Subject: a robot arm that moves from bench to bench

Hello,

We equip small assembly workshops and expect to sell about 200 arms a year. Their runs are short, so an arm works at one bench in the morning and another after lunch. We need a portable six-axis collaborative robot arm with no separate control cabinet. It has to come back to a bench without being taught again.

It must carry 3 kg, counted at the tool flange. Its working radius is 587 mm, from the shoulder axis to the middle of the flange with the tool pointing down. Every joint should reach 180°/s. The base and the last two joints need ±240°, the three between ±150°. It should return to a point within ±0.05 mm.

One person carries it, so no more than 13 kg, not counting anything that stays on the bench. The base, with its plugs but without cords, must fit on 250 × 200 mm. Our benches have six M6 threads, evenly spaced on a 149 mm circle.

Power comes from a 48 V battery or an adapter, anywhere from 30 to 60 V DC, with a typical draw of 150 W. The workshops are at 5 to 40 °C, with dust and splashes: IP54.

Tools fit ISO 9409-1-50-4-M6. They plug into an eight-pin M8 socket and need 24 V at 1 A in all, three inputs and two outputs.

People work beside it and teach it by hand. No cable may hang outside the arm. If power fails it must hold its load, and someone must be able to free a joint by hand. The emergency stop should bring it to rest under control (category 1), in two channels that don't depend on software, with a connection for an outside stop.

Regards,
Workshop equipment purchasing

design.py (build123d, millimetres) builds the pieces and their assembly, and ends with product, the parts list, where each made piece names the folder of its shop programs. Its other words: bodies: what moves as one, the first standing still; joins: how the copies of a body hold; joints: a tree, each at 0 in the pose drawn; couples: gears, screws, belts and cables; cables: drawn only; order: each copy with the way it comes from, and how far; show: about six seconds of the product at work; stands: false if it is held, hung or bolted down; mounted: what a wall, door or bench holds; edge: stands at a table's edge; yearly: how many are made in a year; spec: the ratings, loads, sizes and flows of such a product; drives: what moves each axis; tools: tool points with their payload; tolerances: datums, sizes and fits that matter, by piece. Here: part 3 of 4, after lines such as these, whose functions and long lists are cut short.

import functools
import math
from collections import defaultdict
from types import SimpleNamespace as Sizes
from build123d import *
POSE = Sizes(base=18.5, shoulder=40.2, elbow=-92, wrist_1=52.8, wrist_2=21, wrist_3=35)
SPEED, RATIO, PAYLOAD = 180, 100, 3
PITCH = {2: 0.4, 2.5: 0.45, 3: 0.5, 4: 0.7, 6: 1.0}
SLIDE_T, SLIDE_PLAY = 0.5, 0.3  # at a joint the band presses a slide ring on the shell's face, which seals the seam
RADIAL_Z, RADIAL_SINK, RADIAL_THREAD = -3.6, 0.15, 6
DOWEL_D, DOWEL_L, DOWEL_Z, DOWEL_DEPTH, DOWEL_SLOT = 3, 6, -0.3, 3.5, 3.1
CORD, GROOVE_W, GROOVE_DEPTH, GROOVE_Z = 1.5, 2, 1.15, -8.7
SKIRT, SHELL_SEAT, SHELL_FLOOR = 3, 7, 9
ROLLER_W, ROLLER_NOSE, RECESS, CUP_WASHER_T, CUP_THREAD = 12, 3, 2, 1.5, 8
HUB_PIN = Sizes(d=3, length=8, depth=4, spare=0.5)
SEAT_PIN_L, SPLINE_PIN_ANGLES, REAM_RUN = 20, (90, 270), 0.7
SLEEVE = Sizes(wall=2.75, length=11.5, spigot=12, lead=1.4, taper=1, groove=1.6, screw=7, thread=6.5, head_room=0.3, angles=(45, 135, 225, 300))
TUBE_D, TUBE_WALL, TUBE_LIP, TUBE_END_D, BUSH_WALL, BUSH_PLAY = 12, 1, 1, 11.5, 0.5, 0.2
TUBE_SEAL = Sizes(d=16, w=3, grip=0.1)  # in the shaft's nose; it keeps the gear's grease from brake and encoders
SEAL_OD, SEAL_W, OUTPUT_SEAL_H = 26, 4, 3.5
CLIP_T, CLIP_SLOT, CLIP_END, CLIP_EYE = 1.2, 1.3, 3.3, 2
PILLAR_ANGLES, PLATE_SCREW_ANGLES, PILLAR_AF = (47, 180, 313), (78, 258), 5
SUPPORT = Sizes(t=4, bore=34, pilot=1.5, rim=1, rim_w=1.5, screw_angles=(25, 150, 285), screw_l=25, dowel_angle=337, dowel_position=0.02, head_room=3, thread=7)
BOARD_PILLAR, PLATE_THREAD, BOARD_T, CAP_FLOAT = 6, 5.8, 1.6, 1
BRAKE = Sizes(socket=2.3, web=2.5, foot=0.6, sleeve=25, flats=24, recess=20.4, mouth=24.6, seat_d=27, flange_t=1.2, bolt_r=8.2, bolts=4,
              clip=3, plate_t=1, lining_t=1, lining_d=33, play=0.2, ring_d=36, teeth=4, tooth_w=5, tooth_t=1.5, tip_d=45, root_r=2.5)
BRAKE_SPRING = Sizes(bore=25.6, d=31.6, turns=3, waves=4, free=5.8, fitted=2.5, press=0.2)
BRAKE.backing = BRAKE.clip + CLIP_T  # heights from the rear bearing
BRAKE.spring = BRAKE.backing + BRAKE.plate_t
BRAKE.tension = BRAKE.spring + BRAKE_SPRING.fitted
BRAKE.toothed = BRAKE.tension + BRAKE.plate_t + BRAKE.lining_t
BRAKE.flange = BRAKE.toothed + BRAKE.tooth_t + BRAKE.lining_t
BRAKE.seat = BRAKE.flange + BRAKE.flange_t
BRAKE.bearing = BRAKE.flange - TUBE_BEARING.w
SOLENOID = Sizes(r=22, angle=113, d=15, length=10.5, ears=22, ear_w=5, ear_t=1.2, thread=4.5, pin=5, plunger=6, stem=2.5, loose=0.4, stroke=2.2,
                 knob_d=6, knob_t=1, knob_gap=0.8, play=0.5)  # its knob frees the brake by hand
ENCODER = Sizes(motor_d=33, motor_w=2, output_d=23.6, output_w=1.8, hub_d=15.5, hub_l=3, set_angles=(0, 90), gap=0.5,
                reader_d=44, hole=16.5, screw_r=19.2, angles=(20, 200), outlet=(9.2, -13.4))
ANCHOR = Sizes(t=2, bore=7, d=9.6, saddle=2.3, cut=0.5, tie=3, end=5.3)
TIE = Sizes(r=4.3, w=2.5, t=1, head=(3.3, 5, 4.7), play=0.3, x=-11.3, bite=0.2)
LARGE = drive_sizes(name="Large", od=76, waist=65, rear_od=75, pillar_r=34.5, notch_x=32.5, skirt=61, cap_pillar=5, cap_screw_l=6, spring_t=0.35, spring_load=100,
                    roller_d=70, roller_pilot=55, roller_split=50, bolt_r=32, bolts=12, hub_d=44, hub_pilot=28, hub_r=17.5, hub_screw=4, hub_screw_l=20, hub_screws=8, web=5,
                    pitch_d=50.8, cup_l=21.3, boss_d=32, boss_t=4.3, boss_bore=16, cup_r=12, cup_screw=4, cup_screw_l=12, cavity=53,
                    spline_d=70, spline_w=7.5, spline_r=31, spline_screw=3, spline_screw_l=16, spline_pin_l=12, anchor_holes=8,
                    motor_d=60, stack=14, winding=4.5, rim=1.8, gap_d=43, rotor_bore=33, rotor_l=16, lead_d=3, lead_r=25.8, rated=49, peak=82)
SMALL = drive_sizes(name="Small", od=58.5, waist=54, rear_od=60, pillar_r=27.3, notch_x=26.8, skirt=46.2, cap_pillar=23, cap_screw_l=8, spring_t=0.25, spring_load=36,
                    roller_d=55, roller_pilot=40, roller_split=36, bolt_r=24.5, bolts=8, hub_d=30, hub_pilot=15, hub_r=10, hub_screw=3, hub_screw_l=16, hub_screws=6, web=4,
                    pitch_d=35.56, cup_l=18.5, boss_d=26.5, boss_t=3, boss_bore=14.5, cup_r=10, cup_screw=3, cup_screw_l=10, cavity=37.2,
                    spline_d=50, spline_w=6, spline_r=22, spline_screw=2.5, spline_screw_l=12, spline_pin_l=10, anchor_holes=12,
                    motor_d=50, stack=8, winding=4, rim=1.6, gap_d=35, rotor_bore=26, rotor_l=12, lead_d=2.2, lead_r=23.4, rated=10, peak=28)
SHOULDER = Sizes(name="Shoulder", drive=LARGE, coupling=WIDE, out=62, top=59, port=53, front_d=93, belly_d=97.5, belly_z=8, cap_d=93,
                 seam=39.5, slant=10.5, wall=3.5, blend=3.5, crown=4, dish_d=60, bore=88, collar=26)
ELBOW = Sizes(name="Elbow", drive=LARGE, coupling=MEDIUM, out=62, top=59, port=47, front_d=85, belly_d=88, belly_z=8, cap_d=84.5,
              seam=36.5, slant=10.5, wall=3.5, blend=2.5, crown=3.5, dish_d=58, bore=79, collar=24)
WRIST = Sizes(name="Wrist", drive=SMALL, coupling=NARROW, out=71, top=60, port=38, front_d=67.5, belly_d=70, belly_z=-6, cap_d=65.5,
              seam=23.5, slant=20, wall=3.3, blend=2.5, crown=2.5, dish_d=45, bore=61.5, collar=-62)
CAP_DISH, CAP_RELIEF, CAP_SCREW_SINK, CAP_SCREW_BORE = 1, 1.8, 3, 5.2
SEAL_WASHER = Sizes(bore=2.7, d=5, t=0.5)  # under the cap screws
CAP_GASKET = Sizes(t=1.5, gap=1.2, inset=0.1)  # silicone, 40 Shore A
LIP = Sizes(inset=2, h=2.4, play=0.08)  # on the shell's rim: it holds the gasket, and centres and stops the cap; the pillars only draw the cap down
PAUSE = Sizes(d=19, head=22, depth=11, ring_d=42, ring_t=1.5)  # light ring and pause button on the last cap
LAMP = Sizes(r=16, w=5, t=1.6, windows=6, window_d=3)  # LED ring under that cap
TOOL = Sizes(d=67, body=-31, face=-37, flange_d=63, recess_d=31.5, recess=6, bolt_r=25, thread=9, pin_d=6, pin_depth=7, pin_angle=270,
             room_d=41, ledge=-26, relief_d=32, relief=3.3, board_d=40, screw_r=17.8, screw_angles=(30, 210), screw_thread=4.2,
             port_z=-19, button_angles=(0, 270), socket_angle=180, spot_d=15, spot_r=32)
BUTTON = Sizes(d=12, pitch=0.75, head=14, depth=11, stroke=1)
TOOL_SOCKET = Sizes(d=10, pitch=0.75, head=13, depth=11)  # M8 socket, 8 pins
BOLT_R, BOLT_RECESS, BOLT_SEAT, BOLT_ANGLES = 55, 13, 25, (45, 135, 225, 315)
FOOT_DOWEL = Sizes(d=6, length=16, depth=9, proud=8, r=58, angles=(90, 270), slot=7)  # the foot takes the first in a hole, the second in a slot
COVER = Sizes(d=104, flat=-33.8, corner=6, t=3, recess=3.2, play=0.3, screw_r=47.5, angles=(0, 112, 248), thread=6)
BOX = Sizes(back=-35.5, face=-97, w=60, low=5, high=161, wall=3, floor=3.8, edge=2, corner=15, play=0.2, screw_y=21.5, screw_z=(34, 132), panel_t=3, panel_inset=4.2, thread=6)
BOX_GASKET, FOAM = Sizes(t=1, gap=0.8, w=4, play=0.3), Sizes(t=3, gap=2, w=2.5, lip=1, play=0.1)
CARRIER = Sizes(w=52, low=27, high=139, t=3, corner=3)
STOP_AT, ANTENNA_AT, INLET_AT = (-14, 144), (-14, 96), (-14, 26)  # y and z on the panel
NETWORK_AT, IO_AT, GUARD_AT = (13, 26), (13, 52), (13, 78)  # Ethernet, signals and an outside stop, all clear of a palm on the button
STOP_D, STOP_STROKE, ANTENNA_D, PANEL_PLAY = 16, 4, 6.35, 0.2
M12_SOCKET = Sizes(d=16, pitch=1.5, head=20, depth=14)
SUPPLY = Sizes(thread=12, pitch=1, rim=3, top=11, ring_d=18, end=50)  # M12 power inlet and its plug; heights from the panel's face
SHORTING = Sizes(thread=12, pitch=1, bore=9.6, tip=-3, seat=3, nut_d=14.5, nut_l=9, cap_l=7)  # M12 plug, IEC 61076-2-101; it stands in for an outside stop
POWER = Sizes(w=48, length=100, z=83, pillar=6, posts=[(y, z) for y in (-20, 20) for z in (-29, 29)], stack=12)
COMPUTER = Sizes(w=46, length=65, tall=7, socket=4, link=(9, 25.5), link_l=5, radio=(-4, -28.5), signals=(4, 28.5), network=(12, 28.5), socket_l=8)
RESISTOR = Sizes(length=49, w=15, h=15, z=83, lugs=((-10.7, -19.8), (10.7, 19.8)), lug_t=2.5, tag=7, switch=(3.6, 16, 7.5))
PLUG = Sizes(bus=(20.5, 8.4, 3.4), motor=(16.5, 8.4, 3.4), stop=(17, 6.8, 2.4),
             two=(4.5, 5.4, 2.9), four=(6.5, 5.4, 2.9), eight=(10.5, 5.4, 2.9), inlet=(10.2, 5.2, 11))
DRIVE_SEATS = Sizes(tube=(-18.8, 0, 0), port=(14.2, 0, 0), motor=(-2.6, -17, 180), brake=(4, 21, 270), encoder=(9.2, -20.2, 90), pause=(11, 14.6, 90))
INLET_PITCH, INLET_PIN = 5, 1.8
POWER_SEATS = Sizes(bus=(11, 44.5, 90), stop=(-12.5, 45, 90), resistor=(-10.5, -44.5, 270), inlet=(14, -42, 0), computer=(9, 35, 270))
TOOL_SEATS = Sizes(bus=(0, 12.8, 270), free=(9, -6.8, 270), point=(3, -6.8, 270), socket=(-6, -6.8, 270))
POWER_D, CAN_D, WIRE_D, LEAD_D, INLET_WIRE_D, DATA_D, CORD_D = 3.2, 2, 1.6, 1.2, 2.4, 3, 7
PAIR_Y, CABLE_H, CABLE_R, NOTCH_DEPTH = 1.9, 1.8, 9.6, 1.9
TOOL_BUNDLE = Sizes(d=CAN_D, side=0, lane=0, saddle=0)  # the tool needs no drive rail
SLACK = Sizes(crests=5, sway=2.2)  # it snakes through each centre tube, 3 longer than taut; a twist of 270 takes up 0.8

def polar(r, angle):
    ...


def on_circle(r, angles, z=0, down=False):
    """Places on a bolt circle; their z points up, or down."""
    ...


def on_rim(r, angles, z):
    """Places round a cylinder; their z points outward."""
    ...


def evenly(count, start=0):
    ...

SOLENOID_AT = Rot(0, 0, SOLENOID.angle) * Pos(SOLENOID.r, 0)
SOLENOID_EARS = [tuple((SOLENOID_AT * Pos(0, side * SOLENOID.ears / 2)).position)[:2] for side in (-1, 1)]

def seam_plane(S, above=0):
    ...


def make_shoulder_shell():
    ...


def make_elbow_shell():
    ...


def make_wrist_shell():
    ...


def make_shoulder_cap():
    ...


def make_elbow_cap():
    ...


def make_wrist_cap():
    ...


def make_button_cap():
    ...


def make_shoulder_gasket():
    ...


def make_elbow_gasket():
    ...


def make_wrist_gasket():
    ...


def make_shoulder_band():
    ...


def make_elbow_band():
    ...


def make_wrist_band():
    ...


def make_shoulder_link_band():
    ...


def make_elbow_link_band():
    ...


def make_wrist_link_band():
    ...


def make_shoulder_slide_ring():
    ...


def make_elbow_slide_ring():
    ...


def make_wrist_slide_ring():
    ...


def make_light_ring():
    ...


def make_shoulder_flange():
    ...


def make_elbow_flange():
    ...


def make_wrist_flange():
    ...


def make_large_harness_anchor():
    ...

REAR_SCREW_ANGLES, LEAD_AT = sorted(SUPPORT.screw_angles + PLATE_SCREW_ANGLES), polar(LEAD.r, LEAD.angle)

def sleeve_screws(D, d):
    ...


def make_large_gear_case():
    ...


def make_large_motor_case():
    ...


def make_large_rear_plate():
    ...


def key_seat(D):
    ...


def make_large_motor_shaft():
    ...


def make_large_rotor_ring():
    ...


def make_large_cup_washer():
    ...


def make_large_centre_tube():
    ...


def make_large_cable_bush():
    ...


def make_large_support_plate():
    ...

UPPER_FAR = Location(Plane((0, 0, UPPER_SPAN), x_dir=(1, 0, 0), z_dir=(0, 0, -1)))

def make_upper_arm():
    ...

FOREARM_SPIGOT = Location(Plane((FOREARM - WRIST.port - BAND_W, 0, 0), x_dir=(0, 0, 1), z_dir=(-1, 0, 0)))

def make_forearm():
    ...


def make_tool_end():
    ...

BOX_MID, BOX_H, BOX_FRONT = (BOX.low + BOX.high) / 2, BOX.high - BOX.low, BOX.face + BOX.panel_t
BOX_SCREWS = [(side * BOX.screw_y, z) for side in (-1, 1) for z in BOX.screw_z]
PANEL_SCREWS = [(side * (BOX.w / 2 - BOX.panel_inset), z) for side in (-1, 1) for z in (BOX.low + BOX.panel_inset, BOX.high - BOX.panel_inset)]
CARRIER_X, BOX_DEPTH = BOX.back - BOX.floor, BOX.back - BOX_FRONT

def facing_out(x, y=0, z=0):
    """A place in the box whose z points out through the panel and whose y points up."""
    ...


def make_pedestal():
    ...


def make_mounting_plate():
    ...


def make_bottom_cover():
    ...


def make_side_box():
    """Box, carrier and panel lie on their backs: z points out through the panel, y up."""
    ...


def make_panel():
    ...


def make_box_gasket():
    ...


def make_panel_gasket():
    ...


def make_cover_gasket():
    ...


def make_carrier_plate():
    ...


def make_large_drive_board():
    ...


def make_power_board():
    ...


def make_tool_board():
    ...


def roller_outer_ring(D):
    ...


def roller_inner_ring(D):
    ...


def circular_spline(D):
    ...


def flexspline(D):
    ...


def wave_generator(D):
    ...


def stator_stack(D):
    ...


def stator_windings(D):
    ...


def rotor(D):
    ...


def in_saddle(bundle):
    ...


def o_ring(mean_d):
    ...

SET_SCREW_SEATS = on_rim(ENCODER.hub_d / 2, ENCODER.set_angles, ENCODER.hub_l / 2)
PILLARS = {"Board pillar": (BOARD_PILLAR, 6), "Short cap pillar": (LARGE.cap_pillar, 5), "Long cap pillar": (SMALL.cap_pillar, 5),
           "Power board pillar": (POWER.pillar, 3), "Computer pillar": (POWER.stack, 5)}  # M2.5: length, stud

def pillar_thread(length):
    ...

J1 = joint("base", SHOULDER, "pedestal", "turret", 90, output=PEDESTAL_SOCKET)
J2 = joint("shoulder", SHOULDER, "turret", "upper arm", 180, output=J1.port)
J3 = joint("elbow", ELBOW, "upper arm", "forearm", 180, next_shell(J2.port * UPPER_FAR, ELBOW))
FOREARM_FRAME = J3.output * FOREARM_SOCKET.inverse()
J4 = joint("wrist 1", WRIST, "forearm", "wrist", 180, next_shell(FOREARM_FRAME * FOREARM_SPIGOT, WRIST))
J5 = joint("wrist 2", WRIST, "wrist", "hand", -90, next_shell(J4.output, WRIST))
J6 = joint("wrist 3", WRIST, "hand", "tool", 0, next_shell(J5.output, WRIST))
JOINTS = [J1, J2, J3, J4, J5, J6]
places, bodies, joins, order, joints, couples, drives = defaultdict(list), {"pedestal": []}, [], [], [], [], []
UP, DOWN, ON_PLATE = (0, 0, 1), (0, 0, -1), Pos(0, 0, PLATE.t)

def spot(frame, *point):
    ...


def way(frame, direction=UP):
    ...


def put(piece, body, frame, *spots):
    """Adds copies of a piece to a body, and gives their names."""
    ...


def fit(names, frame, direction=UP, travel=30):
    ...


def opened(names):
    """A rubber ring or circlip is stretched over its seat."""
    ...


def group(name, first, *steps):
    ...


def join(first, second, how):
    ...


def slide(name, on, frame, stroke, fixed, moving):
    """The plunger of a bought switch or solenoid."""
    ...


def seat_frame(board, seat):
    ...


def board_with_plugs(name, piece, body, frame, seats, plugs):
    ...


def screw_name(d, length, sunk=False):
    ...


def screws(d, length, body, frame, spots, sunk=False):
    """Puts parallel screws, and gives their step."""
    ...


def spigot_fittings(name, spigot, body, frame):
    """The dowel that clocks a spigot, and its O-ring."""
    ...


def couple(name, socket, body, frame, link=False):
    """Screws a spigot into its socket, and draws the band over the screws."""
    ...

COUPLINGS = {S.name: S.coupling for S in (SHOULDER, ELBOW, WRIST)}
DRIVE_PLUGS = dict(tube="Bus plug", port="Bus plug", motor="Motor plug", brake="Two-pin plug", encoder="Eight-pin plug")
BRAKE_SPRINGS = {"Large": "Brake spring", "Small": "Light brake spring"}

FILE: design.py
def cartridge(J):
    """Motor, gear, output bearing, brake, encoders and drive board of a joint."""
    D, C, O, size, fixed, out, spin = J.D, J.case, J.output, J.D.name, J.housing, J.driven, J.name + " rotor"
    at = lambda z, x=0, y=0: C * Pos(x, y, z)

    axle, magnets = put(f"{size} motor shaft", spin, C), put(f"{size} rotor", spin, C)
    front, rear = (put("Bearing inner ring", spin, at(z)) + put("Bearing outer ring", fixed, at(z)) for z in (D.bearing, D.rear_bearing))
    tube_seal, key = put("Tube seal", spin, at(D.nose + TUBE_SEAL.w) * Rot(180, 0, 0)), put("Shaft key", spin, C * key_seat(D))
    rotor_set = group(spin, axle, fit(magnets, C), fit(put(f"{size} rotor ring", spin, at(D.rotor_ring)), C), fit(rear, C), fit(front, C, DOWN), fit(tube_seal, C, DOWN))

    outer, inner = put(f"{size} roller outer ring", fixed, C), put(f"{size} roller inner ring", out, O)
    output_seal = put(f"{size} output seal", fixed, at(SHELL_SEAT - ROLLER_NOSE))
    cup_pins = put("Hub dowel", out, O, *on_circle(D.cup_r, D.pin_angles, D.cup_pin))
    flange_pins = put("Hub dowel", out, O, *on_circle(D.hub_r, D.pin_angles, SHELL_SEAT + HUB_PIN.depth, down=True))
    tube, cup = put(f"{size} centre tube", out, O), put(f"{size} flexspline", out, O)
    seat_pins = put("Seat dowel", fixed, C, *on_circle(D.bolt_r, D.seat_angles, SKIRT))
    output_set = group(J.name + " output", outer + inner, fit(seat_pins, C), fit(cup_pins, C), fit(flange_pins, C, DOWN), fit(output_seal, C, DOWN), fit(tube, C),
                       fit(cup, C, UP, 100), fit(put(f"{size} cup washer", out, O * Pos(0, 0, D.cup + D.boss_t)), C, UP, 100),
                       screws(D.cup_screw, D.cup_screw_l, out, O, on_circle(D.cup_r, D.hub_angles, D.cup + D.boss_t + CUP_WASHER_T)))

    # The circular spline goes over the round cup, in view; the wave generator follows last, on the motor, whose shaft is turned as it enters
    gear_case_copy, spline_pins = put(f"{size} gear case", fixed, C), put(f"{size} spline dowel", fixed, C, *on_circle(D.spline_r, SPLINE_PIN_ANGLES, D.spline_pin))
    gear_set = group(J.name + " gear", gear_case_copy, fit(spline_pins, C), opened(put(f"{size} face O-ring", fixed, at(D.cup + GROOVE_DEPTH - CORD / 2))),
                     fit(output_set, C, DOWN, 110), screws(3, 20, fixed, C, on_circle(D.bolt_r, D.short_angles, SHELL_SEAT, down=True)),
                     fit(put(f"{size} circular spline", fixed, C), C, UP, 80), screws(D.spline_screw, D.spline_screw_l, fixed, C, on_circle(D.spline_r, D.spline_angles, D.case)),
                     opened(put(f"{size} sleeve O-ring", fixed, at(D.case + SLEEVE.groove + GROOVE_W / 2))))

    hub, motor_ring, B, slips = put("Brake hub", spin, at(D.brake)), put("Motor encoder ring", spin, at(D.brake)), BRAKE, J.name + " clutch"
    clutch = [put(piece, slips if piece == "Toothed ring" else spin, at(D.brake + z)) for piece, z in (
        ("Friction washer", B.flange - B.lining_t), ("Toothed ring", B.toothed), ("Friction washer", B.toothed - B.lining_t), ("Tension ring", B.tension),
        (BRAKE_SPRINGS[size], B.spring), ("Tension ring", B.backing))]
    brake_set = group(J.name + " brake set", hub, fit(motor_ring, C), *[fit(layer, C, DOWN) for layer in clutch], opened(put("Brake circlip", spin, at(D.brake + B.clip))))

    plugs = DRIVE_PLUGS | ({"pause": "Four-pin plug"} if J is J6 else {})
    board = board_with_plugs(J.name + " board", f"{size} drive board", fixed, at(D.board), DRIVE_SEATS, plugs)
    J.board_copy = [f"{size} drive board-{len(places[size + ' drive board'])}"]

    case, stator = put(f"{size} motor case", fixed, C), put(f"{size} stator", fixed, C) + put(f"{size} windings", fixed, C)
    input_seal, cam = put("Input seal", fixed, at(D.seal + SEAL_W) * Rot(180, 0, 0)), put(f"{size} wave generator", spin, C)
    plate, plate_pin = put(f"{size} rear plate", fixed, C), put("Dowel", fixed, C, *on_circle(D.pillar_r, [SUPPORT.dowel_angle], D.plate))
    steady = put("Tube bearing outer ring", spin, at(D.brake + B.bearing)) + put("Tube bearing inner ring", out, at(D.brake + B.bearing))
    ring_seat, guide = O * Pos(0, 0, D.rings), put("Lead guide", out, O * Pos(0, 0, D.tube_end))
    solenoid_seat, support = at(D.reader) * SOLENOID_AT, put(f"{size} support plate", fixed, C)
    pin_guide = put("Pin guide", fixed, solenoid_seat)
    support_set = group(J.name + " support", support, fit(pin_guide, C))
    solenoid, pin = put("Brake solenoid", fixed, solenoid_seat), put("Brake pin", J.name + " brake", solenoid_seat)
    pillars = lambda piece, z: fit(put(piece, fixed, C, *on_circle(D.pillar_r, PILLAR_ANGLES, z)), C)
    motor_set = group(
        J.name + " motor", case, fit(stator, C), fit(rotor_set, C, UP, 70), fit(put("Wave washer", fixed, at(D.brake)), C), fit(plate, C),
        screws(2.5, 8, fixed, C, on_circle(D.pillar_r, PLATE_SCREW_ANGLES, D.foot)), fit(plate_pin, C),
        fit(input_seal, C, DOWN), fit(key, C * key_seat(D)), fit(cam, C, DOWN), opened(put("Circlip", spin, at(D.cam_hub - CLIP_T))),
        # The tube bearing covers the hub's screws. It is pressed in by its outer ring while the shaft's nose can still stand on the anvil
        fit(brake_set, C), screws(2, 6, spin, C, on_circle(B.bolt_r, evenly(B.bolts), D.brake + B.socket + B.web)), fit(steady, C))
    whole = group(
        J.name + " cartridge", gear_set, fit(motor_set, C, UP, 80), *[screws(3, 8, fixed, C, [seat], sunk=True) for seat in sleeve_screws(D, D.od - 2 * RADIAL_SINK)],
        fit(put("Output encoder ring", out, ring_seat), C), *[fit(put("Set screw", out, ring_seat * seat), ring_seat * seat) for seat in SET_SCREW_SEATS], fit(guide, C),
        fit(support_set, C), screws(2.5, SUPPORT.screw_l, fixed, C, on_circle(D.pillar_r, SUPPORT.screw_angles, D.reader)),
        fit(put("Encoder reader", fixed, at(D.reader)), C), screws(2, 5, fixed, C, on_circle(ENCODER.screw_r, ENCODER.angles, D.reader + BOARD_T)),
        fit(solenoid + pin, C), screws(2, 5, fixed, C, [Pos(*ear, D.reader + SOLENOID.ear_t) for ear in SOLENOID_EARS]), pillars("Board pillar", D.reader), fit(board, C),
        pillars("Short cap pillar" if D is LARGE else "Long cap pillar", D.board + BOARD_T))

    # The seals are pressed in by their rubber rims, which are drawn at the size of the bore
    for first, second, how in ((magnets, axle, "glue"), (front[:1] + rear[:1] + cam + tube_seal, axle, "press"), (front[1:], case, "glue"), (stator[:1], case, "glue"),
                               (input_seal, case, "press"), (output_seal, outer, "press"), (cup_pins + flange_pins, inner, "press"), (tube, inner, "glue"),
                               (plate_pin, plate, "press"), (motor_ring, hub, "glue"), (steady[:1], hub, "press"), (guide, tube, "press"),
                               (seat_pins, outer, "press"), (spline_pins, gear_case_copy, "press"), (pin_guide, support, "press")):
        join(first, second, how)
    axis = {"type": "hinge", "at": spot(C, 0, 0, SHELL_SEAT + ROLLER_W / 2), "axis": way(C)}
    joints.append({"name": J.name, "on": J.on, "moves": J.moves, "range": J.range} | axis)
    joints.append({"name": spin, "on": fixed, "moves": spin} | axis | {"at": spot(C, 0, 0, D.rotor + D.rotor_l / 2)})
    joints.append({"name": slips, "on": spin, "moves": slips, "holds_by": clutch[2] + clutch[1]} | axis | {"at": spot(C, 0, 0, D.brake + B.toothed)})
    slide(J.name + " brake", fixed, solenoid_seat, SOLENOID.stroke, solenoid, pin)
    couples.append({"follows": spin, "drive": J.name, "ratio": RATIO if fixed == J.moves else -RATIO, "between": cam + cup, "unit": True})
    drives.append({"joint": J.name, "by": stator[:1] + magnets, "rated": D.rated, "peak": D.peak, "speed": SPEED, "brake": True})
    return whole


def module(J):
    """A cartridge in its shell, with the output flange."""
    S, D, drive = J.S, J.D, cartridge(J)
    J.shell_copy, output = put(f"{S.name} shell", J.housing, J.shell), put(f"{S.name} flange", J.driven, J.output)
    output_set = group(J.name + " flange", output, *spigot_fittings(S.name, output, J.driven, J.output))
    bush, J.anchor_copy = put(f"{D.name} cable bush", J.driven, J.output), put(f"{D.name} harness anchor", J.driven, J.anchor)
    join(bush, output, "glue")
    return group(J.name + " module", J.shell_copy, fit(drive, J.case, UP, 130),
                 screws(3, 25, J.housing, J.case, on_circle(D.bolt_r, D.long_angles, SKIRT, down=True), sunk=True), fit(output_set, J.case, DOWN),
                 fit(bush, J.case, DOWN, 120), fit(J.anchor_copy, J.case, DOWN),
                 screws(D.hub_screw, D.hub_screw_l, J.driven, J.output, on_circle(D.hub_r, D.hub_angles, D.disc, down=True)), ties(J))


def ties(J):
    """Once the harness is threaded, it is tied at the anchor, and with its slack pushed in, at the drive board."""
    low = put("Tool cable tie" if J is J6 else "Cable tie", J.driven, J.anchor * Pos(0, 0, J.D.disc - ANCHOR.tie))
    high = put("Tool board tie" if J is J6 else "Board tie", J.housing, J.case * Pos(TIE.x, 0, J.D.board + BOARD_T) * Rot(0, -90, 0))
    join(low, J.anchor_copy, "tie")
    join(high, J.board_copy, "tie")
    return {"put": low + high, "in_place": "tied"}


def push_button(name, piece, body, frame):
    fixed, face = put(piece, body, frame), put(piece + " face", name, frame)
    slide(name, body, frame, BUTTON.stroke, fixed, face)
    return fit(fixed + face, frame)


def close(J):
    """Gasket, cap, and cap screws on sealing washers."""
    S, H, body = J.S, J.shell, J.housing
    lid = put("Button cap" if J is J6 else f"{S.name} cap", body, H)
    if J is J6:
        diffuser, lamp = put("Light ring", body, H * Pos(0, 0, S.top - CAP_DISH)), put("LED ring", body, CAP_CEILING * Pos(0, 0, -LAMP.t))
        join(diffuser + lamp, lid, "glue")
        lid = group("button cap", lid, fit(diffuser, H), push_button("pause", "Pause button", body, PAUSE_SEAT),
                    fit(put("Pause button nut", body, CAP_CEILING * Pos(0, 0, -NUT_T)), H, DOWN), fit(lamp, H, DOWN))
    over_lip = [[round(v * length, 3) for v in way(frame)] for frame, length in ((H * Location(seam_plane(S)), LIP.h - CAP_GASKET.gap + 0.2), (H, 60))]
    order.extend([opened(put(f"{S.name} gasket", body, H * Location(seam_plane(S, (CAP_GASKET.gap - CAP_GASKET.t) / 2)))), {"put": lid, "path": over_lip},
                  fit(put("Sealing washer", body, H, *on_circle(J.D.pillar_r, PILLAR_ANGLES, S.top - CAP_SCREW_SINK)), H),
                  screws(2.5, J.D.cap_screw_l, body, H, on_circle(J.D.pillar_r, PILLAR_ANGLES, S.top - CAP_SCREW_SINK + SEAL_WASHER.t))])


NUT_T, THIN_NUT_T = 3, 2
PAUSE_SEAT = J6.shell * Pos(0, 0, WRIST.top - CAP_DISH + PAUSE.ring_t)
CAP_CEILING = J6.case * Pos(0, 0, SMALL.cap_floor + CAP_RELIEF)
BOX_FRAME, CARRIER_FRAME = facing_out(BOX.back), facing_out(CARRIER_X)
RESISTOR_FRAME = facing_out(CARRIER_X, 0, RESISTOR.z) * Rot(0, 180, 0)
POWER_FRAME = facing_out(CARRIER_X - CARRIER.t - POWER.pillar, 0, POWER.z)
COMPUTER_FRAME = POWER_FRAME * Pos(0, 0, BOARD_T + POWER.stack)
STOP_SEAT, ANTENNA_SEAT, NETWORK_SEAT, IO_SEAT, GUARD_SEAT = (facing_out(BOX.face, *at) for at in (STOP_AT, ANTENNA_AT, NETWORK_AT, IO_AT, GUARD_AT))
INLET_SEAT = facing_out(BOX.face, *INLET_AT)
TOOL_BOARD_FRAME = J6.output * Pos(0, 0, TOOL.ledge)

TOOL_PORTS = [J6.output * at for at in on_rim(TOOL.spot_r, (*TOOL.button_angles, TOOL.socket_angle), TOOL.port_z)]


def controller():
    """The side box with its boards and panel, and the bottom cover."""
    base, F = "pedestal", BOX_FRAME
    posts = lambda z: [Pos(x, y, z) for x, y in POWER.posts]
    behind = lambda piece, seat, thick: fit(put(piece, base, seat * Pos(0, 0, -BOX.panel_t - thick)), F, DOWN)
    carrier = group("carrier", put("Carrier plate", base, CARRIER_FRAME), fit(put("Braking resistor", base, RESISTOR_FRAME), F, DOWN),
                    screws(2.5, 5, base, RESISTOR_FRAME, [Pos(-x, y, RESISTOR.lug_t) for x, y in RESISTOR.lugs]))
    board = board_with_plugs("power", "Power board", base, POWER_FRAME, POWER_SEATS,
                             dict(bus="Bus plug", stop="Stop plug", resistor="Resistor plug", inlet="Inlet plug", computer="Eight-pin plug"))
    stop, head = put("Stop button", base, STOP_SEAT), put("Stop button head", "stop", STOP_SEAT)
    slide("stop", base, STOP_SEAT, STOP_STROKE, stop, head)
    panel = group("panel", put("Panel", base, facing_out(BOX_FRONT)), fit(stop + head, F), behind("Stop button nut", STOP_SEAT, 4),
                  fit(put("Stop contacts", base, STOP_SEAT), F, DOWN), fit(put("Antenna", base, ANTENNA_SEAT), F), behind("Antenna nut", ANTENNA_SEAT, THIN_NUT_T),
                  fit(put("Ethernet socket", base, NETWORK_SEAT) + put("Signal socket", base, IO_SEAT) + put("Outside stop socket", base, GUARD_SEAT), F),
                  *[behind("Socket nut", seat, NUT_T) for seat in (NETWORK_SEAT, IO_SEAT, GUARD_SEAT)],
                  fit(put("Supply inlet", base, INLET_SEAT), F), behind("Socket nut", INLET_SEAT, NUT_T))
    cover, squeeze = Pos(0, 0, COVER.recess - COVER.t), (FOAM.t - FOAM.gap) / 2
    plate = put("Mounting plate", base, Location())
    pins = put("Foot dowel", base, Location(), *on_circle(FOOT_DOWEL.r, FOOT_DOWEL.angles, FOOT_DOWEL.proud - FOOT_DOWEL.length))
    seat = group("seat", plate, fit(pins, Location()))
    join(pins, plate, "press")
    order.extend([
        {"put": put("Pedestal", base, Location())}, fit(put("Box gasket", base, F * Pos(0, 0, (BOX_GASKET.gap - BOX_GASKET.t) / 2)), F, UP, 40), fit(put("Side box", base, F), F, UP, 40),
        fit(carrier, F, UP, 80),
        screws(4, 12, base, CARRIER_FRAME, [Pos(-y, z, CARRIER.t) for y, z in BOX_SCREWS]),
        fit(put("Power board pillar", base, POWER_FRAME, *posts(-POWER.pillar)), F, UP, 60), fit(board, F, UP, 60),
        fit(put("Computer pillar", base, POWER_FRAME, *posts(BOARD_T)), F, UP, 60), fit(put("Computer", base, COMPUTER_FRAME), F, UP, 60),
        screws(2.5, 6, base, COMPUTER_FRAME, posts(BOARD_T)), fit(put("Panel gasket", base, F * Pos(0, 0, BOX_DEPTH - FOAM.gap - squeeze)), F), fit(panel, F, UP, 40),
        screws(3, 8, base, facing_out(BOX.face), [Pos(-y, z) for y, z in PANEL_SCREWS], sunk=True), fit(put("Supply plug", base, INLET_SEAT), F),
        fit(put("Shorting plug", base, GUARD_SEAT), F),
        fit(put("Cover gasket", base, cover * Pos(0, 0, COVER.t - squeeze)), cover, DOWN), fit(put("Bottom cover", base, cover), cover, DOWN),
        screws(3, 8, base, cover, on_circle(COVER.screw_r, COVER.angles, down=True), sunk=True),
        fit(seat, cover, DOWN), screws(6, 35, base, Location(), on_circle(BOLT_R, BOLT_ANGLES, BOLT_SEAT))])


def arm():
    """The modules and links, from the pedestal out."""
    modules = [module(J) for J in JOINTS]
    far, wrist_end = J2.port * UPPER_FAR, FOREARM_FRAME * FOREARM_SPIGOT
    upper, fore, end = put("Upper arm", "upper arm", J2.port), put("Forearm", "forearm", FOREARM_FRAME), put("Tool end", "tool", J6.output)
    upper_set = group("upper link", upper, *spigot_fittings("Shoulder", upper, "upper arm", J2.port), *spigot_fittings("Elbow", upper, "upper arm", far))
    fore_set = group("lower link", fore, *spigot_fittings("Wrist", fore, "forearm", wrist_end))
    board = board_with_plugs("tool signals", "Tool board", "tool", TOOL_BOARD_FRAME, TOOL_SEATS,
                             dict(bus="Bus plug", free="Two-pin plug", point="Two-pin plug", socket="Eight-pin plug"))
    end_set = group("tool end", end, fit(board, J6.output, UP, 40), screws(2, 5, "tool", TOOL_BOARD_FRAME, on_circle(TOOL.screw_r, TOOL.screw_angles, BOARD_T)),
                    push_button("free drive", "Teach button", "tool", TOOL_PORTS[0]), push_button("teach point", "Teach button", "tool", TOOL_PORTS[1]),
                    fit(put("Tool socket", "tool", TOOL_PORTS[2]), TOOL_PORTS[2]))
    for added, direction, size, socket, body, frame, link in (
            (modules[0], UP, "Shoulder", ["Pedestal-1"], "pedestal", J1.output, False), (modules[1], UP, "Shoulder", J1.shell_copy, "turret", J2.output, False),
            (upper_set, UP, "Shoulder", J2.shell_copy, "upper arm", J2.port, True), (modules[2], DOWN, "Elbow", J3.shell_copy, "upper arm", far, True),
            (fore_set, DOWN, "Elbow", fore, "forearm", J3.output, False), (modules[3], DOWN, "Wrist", J4.shell_copy, "forearm", wrist_end, True),
            (modules[4], DOWN, "Wrist", J5.shell_copy, "wrist", J4.output, False), (modules[5], DOWN, "Wrist", J6.shell_copy, "hand", J5.output, False),
            (end_set, DOWN, "Wrist", end, "tool", J6.output, False)):
        if not link:
            order.append(fit(put(f"{size} slide ring", body, frame * Pos(0, 0, -SLIDE_T)), frame, direction, 20))
        order.append(fit(added, frame, direction, 20))
        couple(size, socket, body, frame, link)
    for J in JOINTS:
        close(J)


controller()
arm()


# ================================================================ cables
def via(body, frame, point, direction):
    return [body, spot(frame, *point), way(frame, direction)]


def back(run):
    return [[body, point, [-v for v in direction]] for body, point, direction in reversed(run)]


def mouth(body, board, seat, size, side=0, height=CABLE_H):
    """Where a lead leaves its plug."""
    return via(body, seat_frame(board, seat), (size[1] / 2, side, height), (1, 0, 0))


def drive_mouth(J, seat, size, side=0, height=CABLE_H):
    return mouth(J.housing, J.case * Pos(0, 0, J.D.board), seat, size, side, height)


def plug_height(D):
    return D.board + BOARD_T + CABLE_H


def lay(body, frame, *points):
    """Places and headings along a lead."""
    return [via(body, frame, point, heading) for point, heading in points]


EAST, NORTH, WEST, SOUTH = (1, 0, 0), (0, 1, 0), (-1, 0, 0), (0, -1, 0)


def tube_run(J, B):
    """From the drive board through its tie, snaking down the centre tube, where the harness twists, and through the tie at the anchor."""
    D, level = J.D, J.D.board + BOARD_T + B.d / 2
    top, steps = level - CABLE_R, SLACK.crests + 1
    crests = [via(J.housing if k <= steps / 2 else J.driven, J.case * Rot(0, 0, J.twist * k / steps), (SLACK.sway * (-1) ** (steps - k), B.lane, top + (D.disc - top) * k / steps), DOWN)
              for k in range(1, steps)]
    return [drive_mouth(J, DRIVE_SEATS.tube, PLUG.bus, B.lane, B.d / 2), *lay(J.housing, J.case, ((-CABLE_R, B.lane, level), EAST), ((0, B.lane, top), DOWN)), *crests,
            *lay(J.driven, J.anchor, ((*in_saddle(B), D.disc), DOWN), ((*in_saddle(B), D.disc - ANCHOR.tie), DOWN))]


def port_run(J, side, link=False):
    """From the drive board down the cartridge's notch to the port, and through this into a link."""
    x, level, bend = J.D.notch_x + NOTCH_DEPTH, plug_height(J.D), CABLE_R + PAIR_Y
    run = lay(J.housing, J.case, ((x - CABLE_R, side, level), EAST), ((x, side, level - CABLE_R), DOWN), ((x, side, J.S.out + bend), DOWN), ((x + bend, side, J.S.out), EAST))
    return [drive_mouth(J, DRIVE_SEATS.port, PLUG.bus, side), *run[:None if link else -1]]


def bus(B):
    """One of the harness's two twisted bundles, in its six lengths."""
    side, F = B.side, FOREARM_FRAME
    start = mouth("pedestal", POWER_FRAME, POWER_SEATS.bus, PLUG.bus, side)
    (x, y, _), over, bend = start[1], CARRIER.high + 6, 3 * CABLE_R
    return [[start, *in_box(((x + 13, y, over), EAST), ((-16, side, over), EAST)), *back(tube_run(J1, B))],
            port_run(J1, -side) + back(tube_run(J2, B)),
            port_run(J2, side, True) + back(port_run(J3, -side, True)),
            tube_run(J3, B) + lay("forearm", F, ((0, -side, bend), DOWN), ((bend, -side, 0), EAST)) + back(port_run(J4, -side, True)),
            tube_run(J4, B) + back(port_run(J5, -side)),
            tube_run(J5, B) + back(port_run(J6, side))]


def tool_run():
    """The last length lies in a coil of 130, so that it is plugged in while the tool end is held beside the wrist."""
    coil = lay("tool", J6.output, ((-4.5, 0, -14), WEST), ((-11, -6.5, -14), SOUTH), ((0, -14, -14), EAST), ((14, 0, -14.5), NORTH), ((0, 14, -15.5), WEST),
               ((-14, 0, -16.5), SOUTH), ((-7, -7, -18), (1, 0, -0.2)), ((0, 0, -21), (0, 1, -0.3)))
    return tube_run(J6, TOOL_BUNDLE) + coil + back([mouth("tool", TOOL_BOARD_FRAME, TOOL_SEATS.bus, PLUG.bus)])


def brake_lead(J, side):
    """From the far side of the solenoid, 40 round it to its plug."""
    (x, y), level = polar(SOLENOID.r, SOLENOID.angle), plug_height(J.D) + side
    loop = lay(J.housing, J.case, ((x - SOLENOID.d / 2, y, level), WEST), ((-20.5, 16, level), SOUTH), ((-16, 11.5, level), EAST), ((-2.5, 8, level), EAST))
    return loop + back([drive_mouth(J, DRIVE_SEATS.brake, PLUG.two, side)])


def joint_leads(J):
    """Motor phases, brake coil and encoder reader."""
    D, body, C, top = J.D, J.housing, J.case, plug_height(J.D)
    lead = Vector(LEAD_AT)
    root, bend, winding = lead.normalized() * D.lead_r, 3 * LARGE.lead_d, D.stator + D.stack + D.winding / (1 if D is LARGE else 2)
    return [(D.lead_d, "orange", [via(body, C, (root.X, root.Y, winding), (lead.X - root.X, lead.Y - root.Y, 2.5)), via(body, C, (lead.X, lead.Y, D.plate + 1), UP),
                                  via(body, C, (lead.X, lead.Y, top - bend), UP), via(body, C, (lead.X + bend, lead.Y, top), (1, 0, 0)),
                                  *back([drive_mouth(J, DRIVE_SEATS.motor, PLUG.motor)])]),
            (LEAD_D, "red", brake_lead(J, 0.7)), (LEAD_D, "black", brake_lead(J, -0.7)),
            (LEAD_D, "grey", [via(body, C, (*ENCODER.outlet, D.reader + BOARD_T), UP), via(body, C, (*ENCODER.outlet, top - 3 * LEAD_D - 0.5), UP),
                              *back([drive_mouth(J, DRIVE_SEATS.encoder, PLUG.eight)])])]


def cap_leads():
    """Pause button and LED ring: coils of 120, so that the cap can be laid aside while they are plugged in."""
    level, x = J6.case * Pos(0, 0, plug_height(SMALL)), DRIVE_SEATS.pause[0]
    pause = [via("hand", PAUSE_SEAT, (0, 0, -PAUSE.depth - 2), DOWN),
             *lay("hand", level, ((0, 4.5, 10), NORTH), ((-7.5, 12, 10), WEST), ((-17, 0, 9.5), SOUTH), ((-3, -14, 9), EAST))]
    lamp = [via("hand", CAP_CEILING, (0, LAMP.r, -LAMP.t), DOWN), *lay("hand", level, ((-5, 16, 17.5), WEST), ((-20, 0, 15.5), SOUTH), ((-4, -16, 13.5), EAST))]
    home = lambda side: [*lay("hand", level, ((x - side, 0, 10 + side), NORTH), ((x - side, 21, 8.5), NORTH), ((x - side, 25.3, 4.3), DOWN), ((x - side, 21, 0), SOUTH)),
                         *back([drive_mouth(J6, DRIVE_SEATS.pause, PLUG.four, side)])]
    return [(LEAD_D, "grey", pause + home(-1)), (LEAD_D, "grey", lamp + home(1))]


def tool_leads():
    """Teach buttons and tool socket: loops of 40 or more, plugged in once these are screwed home."""
    free = ((12.8, -13.3, -22.6), EAST), ((16.6, -9.5, -22.6), NORTH), ((16, 3.6, -22.6), NORTH), ((12, 7.6, -21.6), (-1, 0, 0.3)), ((8.2, 3.8, -20), (0, -1, 0.3)), ((12, 0, -19), EAST)
    point = ((7, -13.5, -21.8), (1, 0, 0.3)), ((11, -9.5, -19.5), (0, 1, 0.2)), ((5.5, -4, -19), WEST), ((0, -9.5, -19), SOUTH)
    socket = ((-10, -13.5, -22.2), WEST), ((-14, -9.5, -21.4), NORTH), ((-16, 3.6, -22.6), NORTH), ((-12, 7.6, -21.6), (1, 0, 0.3)), ((-8.2, 3.8, -20), (0, -1, 0.3)), ((-12, 0, -19), WEST)
    return [(LEAD_D, "grey", [mouth("tool", TOOL_BOARD_FRAME, seat, size), *lay("tool", J6.output, *loop), via("tool", port, (0, 0, -depth), UP)])
            for port, seat, size, depth, loop in zip(TOOL_PORTS, (TOOL_SEATS.free, TOOL_SEATS.point, TOOL_SEATS.socket), (PLUG.two, PLUG.two, PLUG.eight),
                                                     (BUTTON.depth + 2, BUTTON.depth + 2, TOOL_SOCKET.depth), (free, point, socket))]


def in_box(*points):
    """Places and headings in the side box, from the foot's middle."""
    return lay("pedestal", Location(), *points)


def panel_leads():
    """Each lies in a loop of 100 or more, so that it is plugged in while the panel stands beside the box."""
    base, P, (x, y, _), leads = "pedestal", POWER_FRAME, POWER_SEATS.inlet, []
    inward, outward = (1, 0, 0), (-1, 0, 0)
    behind = lambda seat, depth: via(base, seat, (0, 0, -depth), DOWN)
    module = lambda at, way: via(base, COMPUTER_FRAME, (at[0], at[1] + way * COMPUTER.socket_l / 2, BOARD_T + COMPUTER.socket / 2), (0, -way, 0))
    stop_plug = lambda side: back([mouth(base, P, POWER_SEATS.stop, PLUG.stop, side)])
    for colour, side in (("red", -INLET_PITCH / 2), ("black", INLET_PITCH / 2)):
        lane = INLET_AT[0] - side
        loop = in_box(((-68.5, lane, 49), UP), ((-68.5, lane, 72), UP), ((-76.5, lane, 80), outward), ((-84.5, lane, 72), DOWN), ((-84.5, lane, 60), DOWN), ((-75.5, lane, 33.5), DOWN))
        leads.append((INLET_WIRE_D, colour, [via(base, P, (x + side, y, BOARD_T + PLUG.inlet[2]), UP), *loop, via(base, INLET_SEAT, (side, 0, -M12_SOCKET.depth), UP)]))
    for side in (-1, 1):
        z = STOP_AT[1] + 5 + 2 * side
        loop = in_box(((-57, -4 + 2 * side, z), (0, 1, 0)), ((-66, 3, z), outward), ((-82, 3, z), outward), ((-90, 11, z), (0, 1, 0)), ((-82, 19, z), inward), ((-62, 16 + 1.5 * side, z - 3), inward))
        leads.append((WIRE_D, "yellow", [via(base, STOP_SEAT, (-4.4 * side, 6.65 * side, -34), DOWN), *loop, *stop_plug(3.5 + 1.5 * side)]))
    return leads + [
        (CAN_D, "yellow", [behind(GUARD_SEAT, M12_SOCKET.depth), *in_box(((-76, 9, 87), (0, -0.5, 1)), ((-82, 5, 126), UP), ((-72, 8, 139), inward), ((-59, 8, 139), inward)), *stop_plug(-4)]),
        (DATA_D, "grey", [behind(NETWORK_SEAT, M12_SOCKET.depth), *in_box(((-73, 16, 36), (0, 0.3, 1)), ((-72, 22, 70), UP), ((-72, 22, 114), UP), ((-68, 5, 132), (0.2, -1, 0))),
                          module(COMPUTER.network, 1)]),
        (DATA_D, "grey", [behind(IO_SEAT, M12_SOCKET.depth), *in_box(((-73.5, 13, 61.5), UP), ((-73, 14, 115), UP), ((-69, 5, 125.5), (0.4, -1, 0))), module(COMPUTER.signals, 1)]),
        (LEAD_D, "grey", [behind(ANTENNA_SEAT, 10), *in_box(((-79, -6, 92), (0, 1, -1)), ((-80, -3, 70), DOWN), ((-82, -3, 42), DOWN), ((-73, 1, 33), (1, 0.4, 0))), module(COMPUTER.radio, -1)])]


def box_leads():
    """Braking resistor and its thermal switch, the computer's supply, and the supply cord."""
    base, P, R, leads = "pedestal", POWER_FRAME, RESISTOR_FRAME, []
    tip, middle, far, low = RESISTOR.length / 2 + RESISTOR.tag, RESISTOR.h / 2, RESISTOR.h + 4, CARRIER.low - 5
    near_tag = [via(base, R, (0, -tip, middle), (0, 1, 0))]
    far_tag = [via(base, R, (0, -tip, far), (0, 1, 0)), via(base, R, (0, tip, middle + 14), (0, 1, 0)), via(base, R, (0, tip + 7, middle + 7), DOWN), via(base, R, (0, tip, middle), (0, -1, 0))]
    switch = [via(base, R, ((RESISTOR.w + RESISTOR.switch[0]) / 2, y, middle), (0, 1, 0)) for y in (-tip, -RESISTOR.switch[1] / 2)]
    for d, side, rise, rest in ((CAN_D, 0, 19, near_tag), (CAN_D, 4, 25, far_tag), (WIRE_D, -4, 19, switch)):
        start = mouth(base, P, POWER_SEATS.resistor, PLUG.motor, side)
        x, y, _ = start[1]
        leads.append((d, "white", [start, *in_box(((x + 10, y, low), (1, 0, 0)), ((x + rise, y, low + 13), UP)), *rest]))
    link = via(base, COMPUTER_FRAME, (COMPUTER.link[0] - COMPUTER.link_l / 2, COMPUTER.link[1], -COMPUTER.socket / 2), EAST)
    loop = lay(base, P, ((9, 27, 3.8), (0, -1, 0.2)), ((3, 20, 6.5), (-1, -0.4, 0.2)), ((-2, 12, 8), SOUTH), ((-2, -1, 8), SOUTH), ((-10, -9, 8.5), WEST), ((-18, -1, 9), NORTH),
               ((-18, 13, 10.5), NORTH), ((-6, 25.5, 11.6), EAST))  # 100 long, so that it is plugged in before the computer goes on its pillars
    leads.append((CAN_D, "grey", [mouth(base, P, POWER_SEATS.computer, PLUG.eight), *loop, link]))
    cord = [via(base, INLET_SEAT, (0, -drop, out), (0, -fall, 1)) for drop, out, fall in ((0, 44, 0), (0, 51, 0), (19, 76, 3), (50, 84, 4), (97, 106, 1.6))]
    return leads + [(CORD_D, "black", cord)]


# ================================================================ the list of pieces
WROUGHT, CAST, STEEL, SHEET = "aluminium 6061-T6", "magnesium AZ91E", "alloy steel 42CrMo4", "aluminium 5052-H32"
RED, SILVER, SATIN = "#a30f1f paint", "#d2d3d6 paint", "aluminium"


def made(material, finish, *names):
    return {name: {"folder": name.lower().replace(" ", "_"), "material": material, "finish": finish} for name in names}


def bought(name, material, finish, grams, *threads):
    return {"bought": name, "material": material, "finish": finish, "grams": grams} | ({"threads": list(threads)} if threads else {})


def thread(male, d, pitch, start, end, x=0, y=0):
    return {"male": male, "d": d, "pitch": pitch, "from": [x, y, start], "to": [x, y, end]}


def hardened_dowel(length):
    return bought(f"hardened dowel pin {HUB_PIN.d} m6 x {length}, steel, ISO 8734", "hardened steel, 60 HRC", "steel", round(0.055 * length, 2))


def drive_pieces(D, reducer, bearing, motor, grams):
    size, S = D.name, BRAKE_SPRING
    tapped = [thread(False, D.hub_screw, PITCH[D.hub_screw], SHELL_SEAT, D.cup, *polar(D.hub_r, a)) for a in D.hub_angles]
    tapped += [thread(False, D.cup_screw, PITCH[D.cup_screw], D.cup, D.cup - CUP_THREAD, *polar(D.cup_r, a)) for a in D.hub_angles if D.cup_r != D.hub_r]
    spring = f"crest-to-crest wave spring {S.d} x {S.bore} x {D.spring_t}, {S.turns} turns, free height {S.free}, {D.spring_load} N at {S.fitted}"
    return {**made(WROUGHT, SATIN, *[f"{size} {name}" for name in ("gear case", "motor case", "rear plate", "support plate")]),
            **made(STEEL, "steel", f"{size} motor shaft", f"{size} harness anchor"),
            **made("stainless steel 304", "stainless steel", f"{size} rotor ring", f"{size} cup washer", f"{size} centre tube"),
            **made("FR4", "green", f"{size} drive board"), **made("PA6", "white plastic", f"{size} cable bush"),
            BRAKE_SPRINGS[size]: bought(spring, "stainless spring steel 301", "stainless steel", round(6.4 * D.spring_t, 1)) | {"flexible": True},
            f"{size} circular spline": bought(reducer, "steel", "steel", grams.spline), f"{size} flexspline": bought(reducer, "steel", "steel", grams.cup),
            f"{size} wave generator": bought(reducer, "steel", "steel", grams.cam),
            f"{size} roller outer ring": bought(bearing, "bearing steel 100Cr6", "steel", grams.outer),
            f"{size} roller inner ring": bought(bearing, "bearing steel 100Cr6", "steel", grams.inner, *tapped),
            f"{size} stator": bought(motor, "electrical steel M270-35A", "dark grey paint", grams.stack), f"{size} windings": bought(motor, "copper", "copper", grams.windings),
            f"{size} rotor": bought(motor, "steel", "nickel", grams.rotor),
            f"{size} output seal": bought(f"radial shaft seal {D.hub_d} x {D.hub_d + 2 * OUTPUT_SEAL_H:g} x {ROLLER_NOSE}, NBR", "rubber NBR", "black rubber", 2),
            f"{size} spline dowel": hardened_dowel(D.spline_pin_l),
            f"{size} face O-ring": bought(f"O-ring {math.floor(D.face_ring - CORD)} x {CORD}, NBR", "rubber NBR", "black rubber", 0.4),
            f"{size} sleeve O-ring": bought(f"O-ring {math.floor(D.spigot)} x {CORD}, NBR", "rubber NBR", "black rubber", 0.5)}


def dowel_hole(D, z):
    """Of the dowel beside the support plate's pilot."""
    at = [round(v, 2) for v in (*polar(D.pillar_r, SUPPORT.dowel_angle), z)]
    return {"features": [{"at": at, "d": DOWEL_D, "size": "H7", "position": SUPPORT.dowel_position}]}


SCREWS = [(2, 5), (2, 6), (2.5, 5), (2.5, 6), (2.5, 8), (2.5, 12), (2.5, 25), (3, 10), (3, 16), (3, 20), (4, 12), (4, 20), (6, 35)]
SOLENOID_NAME = "flanged pull solenoid 15 x 10.5 with hardened 5 mm pin, return spring 0.25 N and rear knob, 12 V 20 ohm, 0.5 N at 2.2 mm, held at 0.7 W"
ENCODER_NAME = "dual magnetic ring encoder, 19 bit absolute and incremental, 3.3 V"
STOP_NAME, INLET_NAME = "latching mushroom switch for emergency stop, hole 16, head 30, two break contacts, 60 V 1 A", "M12 panel inlet, L-coded, 4 pins and earth, 63 V 16 A a pin, IP67"
ANTENNA_NAME, TEACH_NAME, PAUSE_NAME = "2.4 GHz stub antenna on RP-SMA bulkhead", "sealed push button 12 mm, 1 NO, 24 V", "sealed push button 19 mm, 1 NO, 24 V"
PLUGS = {"Bus plug": ("8 pins, 2 mm, 150 V 6.5 A a pin", 1.5), "Motor plug": ("6 pins, 2 mm, 150 V 6.5 A a pin", 1.2), "Resistor plug": ("6 pins, 2 mm, 150 V 6.5 A a pin", 1.2),
         "Stop plug": ("8 pins, 1.5 mm, 150 V 2 A", 0.9), "Two-pin plug": ("2 pins, 1 mm, 50 V 1 A", 0.2), "Four-pin plug": ("4 pins, 1 mm, 50 V 1 A", 0.3),
         "Eight-pin plug": ("8 pins, 1 mm, 50 V 1 A", 0.4), "Inlet plug": ("XT30, 2 pins, 500 V 15 A", 2)}

pieces = {
    **made(CAST, RED, "Shoulder shell", "Elbow shell", "Wrist shell"), **made(CAST, SILVER, "Pedestal", "Forearm"), **made(WROUGHT, SILVER, "Upper arm", "Side box"),
    **made(WROUGHT, "white paint", "Mounting plate"),
    **made("magnesium AZ31B", SILVER, "Shoulder cap", "Elbow cap", "Wrist cap", "Button cap"),
    **made(WROUGHT, SATIN, "Shoulder flange", "Elbow flange", "Wrist flange", "Tool end"),
    **made(SHEET, SATIN, "Panel", "Carrier plate", "Bottom cover"), **made(STEEL, "steel", "Brake hub"), **made("tool steel O1", "steel", "Pin guide"),
    **made("spring steel", "steel", "Tension ring", "Toothed ring"), **made("phenolic laminate", "brown plastic", "Friction washer"),
    **made("silicone", "#c4c5c8 plastic", *[f"{size} {name}" for size in COUPLINGS for name in ("band", "link band", "gasket")], "Box gasket"),
    **made("foam", "dark grey plastic", "Panel gasket", "Cover gasket"), **made("acetal (POM)", "white plastic", *[f"{size} slide ring" for size in COUPLINGS], "Lead guide"),
    **made("acrylic", "clear", "Light ring"), **made("FR4", "green", "Power board", "Tool board"),
    # Reducers and roller bearings have their series' outer sizes; their bores, seal seats, hub holes and dowel holes are to order
    **drive_pieces(LARGE, "strain wave reducer, high-torque cup set with large bore, size 20, 100:1, 52 N m, 191 N m momentary", "crossed roller bearing 70 x 12, bolted, with tapped hub",
                   "frameless torque motor 60 x 14, 48 V, 0.7 N m, 2 N m peak", Sizes(spline=100, cup=43, cam=84, outer=160, inner=160, stack=95, windings=60, rotor=60)),
    **drive_pieces(SMALL, "strain wave reducer, high-torque cup set with large bore, size 14, 100:1, 10 N m, 70 N m momentary", "crossed roller bearing 55 x 12, bolted, with tapped hub",
                   "frameless torque motor 50 x 8, 48 V, 0.25 N m, 0.7 N m peak", Sizes(spline=42, cup=21, cam=33, outer=114, inner=82, stack=40, windings=36, rotor=32)),
    "Bearing inner ring": {"bought": "BEARING 6804"}, "Bearing outer ring": {"bought": "BEARING 6804"},
    "Tube bearing inner ring": {"bought": "BEARING 6801"}, "Tube bearing outer ring": {"bought": "BEARING 6801"},
    "Wave washer": bought("wave washer for a 32 mm bearing, 31.6 x 26.4 x 0.4, free height 3, 50 N", "spring steel", "blackened steel", 0.8) | {"flexible": True},
    "Brake circlip": bought("circlip DIN 471 25 x 1.2", "spring steel", "blackened steel", 1.8) | {"flexible": True},
    **{name: bought("cable tie 2.5 x 100, nylon, 80 N", "PA6", "white plastic", 0.2) | {"flexible": True} for name in ("Cable tie", "Board tie", "Tool cable tie", "Tool board tie")},
    "Shaft key": bought("parallel key DIN6885 A 2 x 2 x 8, steel C45", "steel C45", "steel", 0.24),
    "Hub dowel": hardened_dowel(HUB_PIN.length), "Seat dowel": hardened_dowel(SEAT_PIN_L),
    "Circlip": bought("circlip DIN 471 18 x 1.2", "spring steel", "blackened steel", 1.1) | {"flexible": True},
    "Sealing washer": bought("sealing washer for M2.5, 2.7 x 5 x 0.5, soft aluminium", "aluminium", "aluminium", 0.02),
    "Input seal": bought("radial shaft seal 20 x 26 x 4, NBR", "rubber NBR", "black rubber", 1.5),
    "Tube seal": bought(f"radial shaft seal {TUBE_D} x {TUBE_SEAL.d} x {TUBE_SEAL.w}, NBR", "rubber NBR", "black rubber", 0.5),
    **{f"{size} O-ring": bought(f"O-ring {math.floor(C.groove - 0.5)} x {CORD}, NBR", "rubber NBR", "black rubber", 0.5) for size, C in COUPLINGS.items()},
    "Brake solenoid": bought(SOLENOID_NAME, "steel", "zinc steel", 12), "Brake pin": bought(SOLENOID_NAME, "steel", "steel", 2),
    "Motor encoder ring": bought(ENCODER_NAME, "steel", "dark grey plastic", 3.5),
    "Output encoder ring": bought(ENCODER_NAME, "steel", "dark grey plastic", 5.5, *[
        {"male": False, "d": 2, "pitch": PITCH[2], "from": list(seat.position), "to": list((seat * Pos(0, 0, -2)).position)} for seat in SET_SCREW_SEATS]),
    "Encoder reader": bought(ENCODER_NAME, "FR4", "blue plastic", 4.5),
    **{name: bought(f"latching board socket with keyed plug, {rating}", "PA6", "ivory plastic", grams) for name, (rating, grams) in PLUGS.items()},
    **{name: bought(f"male-female hexagon standoff M2.5 x {length} + {stud}, steel, zinc plated", "free-cutting steel 11SMnPb30", "zinc steel", round(0.14 * length, 1),
                    thread(True, 2.5, PITCH[2.5], 0, -stud), thread(False, 2.5, PITCH[2.5], length, length - pillar_thread(length))) for name, (length, stud) in PILLARS.items()},
    "Stop button": bought(STOP_NAME, "PA6", "yellow plastic", 4, thread(True, STOP_D, 1, 0, -9.5)), "Stop button head": bought(STOP_NAME, "PA6", "#e0202a plastic", 6),
    "Stop contacts": bought(STOP_NAME, "PA6", "black plastic", 8), "Stop button nut": bought(STOP_NAME, "PA6", "black plastic", 0.6, thread(False, STOP_D, 1, 0, 4)),
    "Supply inlet": bought(INLET_NAME, "brass C360", "nickel", 20, thread(True, M12_SOCKET.d, M12_SOCKET.pitch, 0, -M12_SOCKET.depth),
                           thread(True, SUPPLY.thread, SUPPLY.pitch, SUPPLY.rim, SUPPLY.top)),
    "Supply plug": bought("M12 plug moulded on its cord, L-coded, 4 pins and earth, 63 V 16 A a pin, IP67", "zinc", "nickel", 32,
                          thread(False, SUPPLY.thread, SUPPLY.pitch, SUPPLY.rim + 0.5, SUPPLY.top + 0.2)),
    "Antenna": bought(ANTENNA_NAME, "brass C360", "black plastic", 7, thread(True, ANTENNA_D, 0.706, 0, -10)),
    "Antenna nut": bought(ANTENNA_NAME, "brass C360", "brass", 0.4, thread(False, ANTENNA_D, 0.706, 0, THIN_NUT_T)),
    "Ethernet socket": bought("M12 panel socket, D-coded, 4 pins, IP67", "brass C360", "nickel", 16, thread(True, M12_SOCKET.d, M12_SOCKET.pitch, 0, -M12_SOCKET.depth)),
    "Signal socket": bought("M12 panel socket, A-coded, 8 pins, 30 V 2 A, IP67", "brass C360", "nickel", 16, thread(True, M12_SOCKET.d, M12_SOCKET.pitch, 0, -M12_SOCKET.depth)),
    "Outside stop socket": bought("M12 panel socket, A-coded, 4 pins, 250 V 4 A, IP67", "brass C360", "nickel", 16, thread(True, M12_SOCKET.d, M12_SOCKET.pitch, 0, -M12_SOCKET.depth),
                                  thread(False, SHORTING.thread, SHORTING.pitch, SHORTING.seat, SHORTING.tip - 1)),
    "Shorting plug": bought("M12 shorting plug, A-coded, 4 pins, 1-2 and 3-4 bridged, IP67", "brass C360", "nickel", 10, thread(True, SHORTING.thread, SHORTING.pitch, SHORTING.seat, SHORTING.tip)),
    "Socket nut": bought("panel nut M16 x 1.5, 19 across flats", "brass C360", "nickel", 2.8, thread(False, M12_SOCKET.d, M12_SOCKET.pitch, 0, NUT_T)),
    "Tool socket": bought("M8 panel socket, 8 pins, 30 V 1.5 A, IP67", "brass C360", "nickel", 6, thread(True, TOOL_SOCKET.d, TOOL_SOCKET.pitch, 0, -TOOL_SOCKET.depth)),
    "Teach button": bought(TEACH_NAME, "stainless steel 304", "stainless steel", 6, thread(True, BUTTON.d, BUTTON.pitch, 0, -BUTTON.depth)),
    "Teach button face": bought(TEACH_NAME, "PA6", "dark grey plastic", 0.3),
    "Pause button": bought(PAUSE_NAME, "stainless steel 304", "stainless steel", 12, thread(True, PAUSE.d, 1, 0, -PAUSE.depth)),
    "Pause button face": bought(PAUSE_NAME, "stainless steel 304", "stainless steel", 2),
    "Pause button nut": bought(PAUSE_NAME, "brass C360", "nickel", 3, thread(False, PAUSE.d, 1, 0, NUT_T)),
    "LED ring": bought("RGB LED ring 37 x 27, serial input, 3.3 V 0.2 W", "FR4", "white plastic", 1.5),
    "Computer": bought("controller module with Wi-Fi, Ethernet, CAN and I/O, 5 V 5 W", "FR4", "dark green plastic", 28),
    "Braking resistor": bought("aluminium-housed braking resistor 5.6 ohm 50 W, 1 kW for 1 s, with thermal switch 100 C NC", "aluminium 6063-T6", "gold", 32),
    "Set screw": {"bought": "ISO4026 M2x2"}, "Dowel": {"bought": f"ISO2338 {DOWEL_D}x{DOWEL_L}"},
    "Foot dowel": {"bought": f"ISO2338 {FOOT_DOWEL.d}x{FOOT_DOWEL.length}"},
    # Screws are of class 12.9 (countersunk 10.9), and go in with medium threadlocker, which also seals the radial threads and the hub's
    **{screw_name(d, length): {"bought": f"ISO4762 M{d}x{length}", "finish": "blackened steel"} for d, length in SCREWS},
    **{screw_name(3, length, True): {"bought": f"ISO10642 M3x{length}"} for length in (8, 25)}}


def reach(base, shoulder, elbow, spin):
    """Joint values with the flange facing down."""
    return {"base": base - POSE.base, "shoulder": shoulder - POSE.shoulder, "elbow": elbow - POSE.elbow,
            "wrist 1": shoulder + elbow - 90 - POSE.wrist_1, "wrist 2": -POSE.wrist_2, "wrist 3": spin}


def copies(name, piece):
    return [piece.located(at) for at in places[name]]


if __name__ == "__main__":
    assembly = Compound(children=[
        *copies("Mounting plate", make_mounting_plate()),  # Mounting plate
        *copies("Pedestal", make_pedestal()),  # Pedestal
        *copies("Bottom cover", make_bottom_cover()),  # Bottom cover
        *copies("Side box", make_side_box()),  # Side box
        *copies("Panel", make_panel()),  # Panel
        *copies("Box gasket", make_box_gasket()),  # Box gasket
        *copies("Panel gasket", make_panel_gasket()),  # Panel gasket
        *copies("Cover gasket", make_cover_gasket()),  # Cover gasket
        *copies("Carrier plate", make_carrier_plate()),  # Carrier plate
        *copies("Power board", make_power_board()),  # Power board

        *copies("Upper arm", make_upper_arm()),  # Upper arm
        *copies("Forearm", make_forearm()),  # Forearm
        *copies("Tool end", make_tool_end()),  # Tool end
        *copies("Tool board", make_tool_board()),  # Tool board
        *copies("Button cap", make_button_cap()),  # Button cap
        *copies("Light ring", make_light_ring()),  # Light ring
        *copies("Shoulder shell", make_shoulder_shell()),  # Shoulder shell
        *copies("Shoulder cap", make_shoulder_cap()),  # Shoulder cap
        *copies("Shoulder gasket", make_shoulder_gasket()),  # Shoulder gasket
        *copies("Shoulder flange", make_shoulder_flange()),  # Shoulder flange
        *copies("Shoulder band", make_shoulder_band()),  # Shoulder band
        *copies("Shoulder slide ring", make_shoulder_slide_ring()),  # Shoulder slide ring
        *copies("Shoulder link band", make_shoulder_link_band()),  # Shoulder link band
        *copies("Shoulder O-ring", o_ring(SHOULDER.coupling.groove + CORD)),  # Shoulder O-ring
        *copies("Elbow shell", make_elbow_shell()),  # Elbow shell
        *copies("Elbow cap", make_elbow_cap()),  # Elbow cap
        *copies("Elbow gasket", make_elbow_gasket()),  # Elbow gasket
        *copies("Elbow flange", make_elbow_flange()),  # Elbow flange
        *copies("Elbow band", make_elbow_band()),  # Elbow band
        *copies("Elbow slide ring", make_elbow_slide_ring()),  # Elbow slide ring
        *copies("Elbow link band", make_elbow_link_band()),  # Elbow link band
        *copies("Elbow O-ring", o_ring(ELBOW.coupling.groove + CORD)),  # Elbow O-ring
        *copies("Wrist shell", make_wrist_shell()),  # Wrist shell
        *copies("Wrist cap", make_wrist_cap()),  # Wrist cap
        *copies("Wrist gasket", make_wrist_gasket()),  # Wrist gasket
        *copies("Wrist flange", make_wrist_flange()),  # Wrist flange
        *copies("Wrist band", make_wrist_band()),  # Wrist band
        *copies("Wrist slide ring", make_wrist_slide_ring()),  # Wrist slide ring
        *copies("Wrist link band", make_wrist_link_band()),  # Wrist link band
        *copies("Wrist O-ring", o_ring(WRIST.coupling.groove + CORD)),  # Wrist O-ring
        *copies("Large gear case", make_large_gear_case()),  # Large gear case
        *copies("Large motor case", make_large_motor_case()),  # Large motor case
        *copies("Large rear plate", make_large_rear_plate()),  # Large rear plate
        *copies("Large motor shaft", make_large_motor_shaft()),  # Large motor shaft
        *copies("Large rotor ring", make_large_rotor_ring()),  # Large rotor ring
        *copies("Large cup washer", make_large_cup_washer()),  # Large cup washer
        *copies("Large centre tube", make_large_centre_tube()),  # Large centre tube
        *copies("Large cable bush", make_large_cable_bush()),  # Large cable bush
        *copies("Large harness anchor", make_large_harness_anchor()),  # Large harness anchor
        *copies("Large support plate", make_large_support_plate()),  # Large support plate
        *copies("Large drive board", make_large_drive_board()),  # Large drive board
        *copies("Large roller outer ring", roller_outer_ring(LARGE)),  # Large roller outer ring
        *copies("Large roller inner ring", roller_inner_ring(LARGE)),  # Large roller inner ring
        *copies("Large circular spline", circular_spline(LARGE)),  # Large circular spline
        *copies("Large flexspline", flexspline(LARGE)),  # Large flexspline
        *copies("Large wave generator", wave_generator(LARGE)),  # Large wave generator
        *copies("Large stator", stator_stack(LARGE)),  # Large stator
        *copies("Large windings", stator_windings(LARGE)),  # Large windings
        *copies("Large rotor", rotor(LARGE)),  # Large rotor
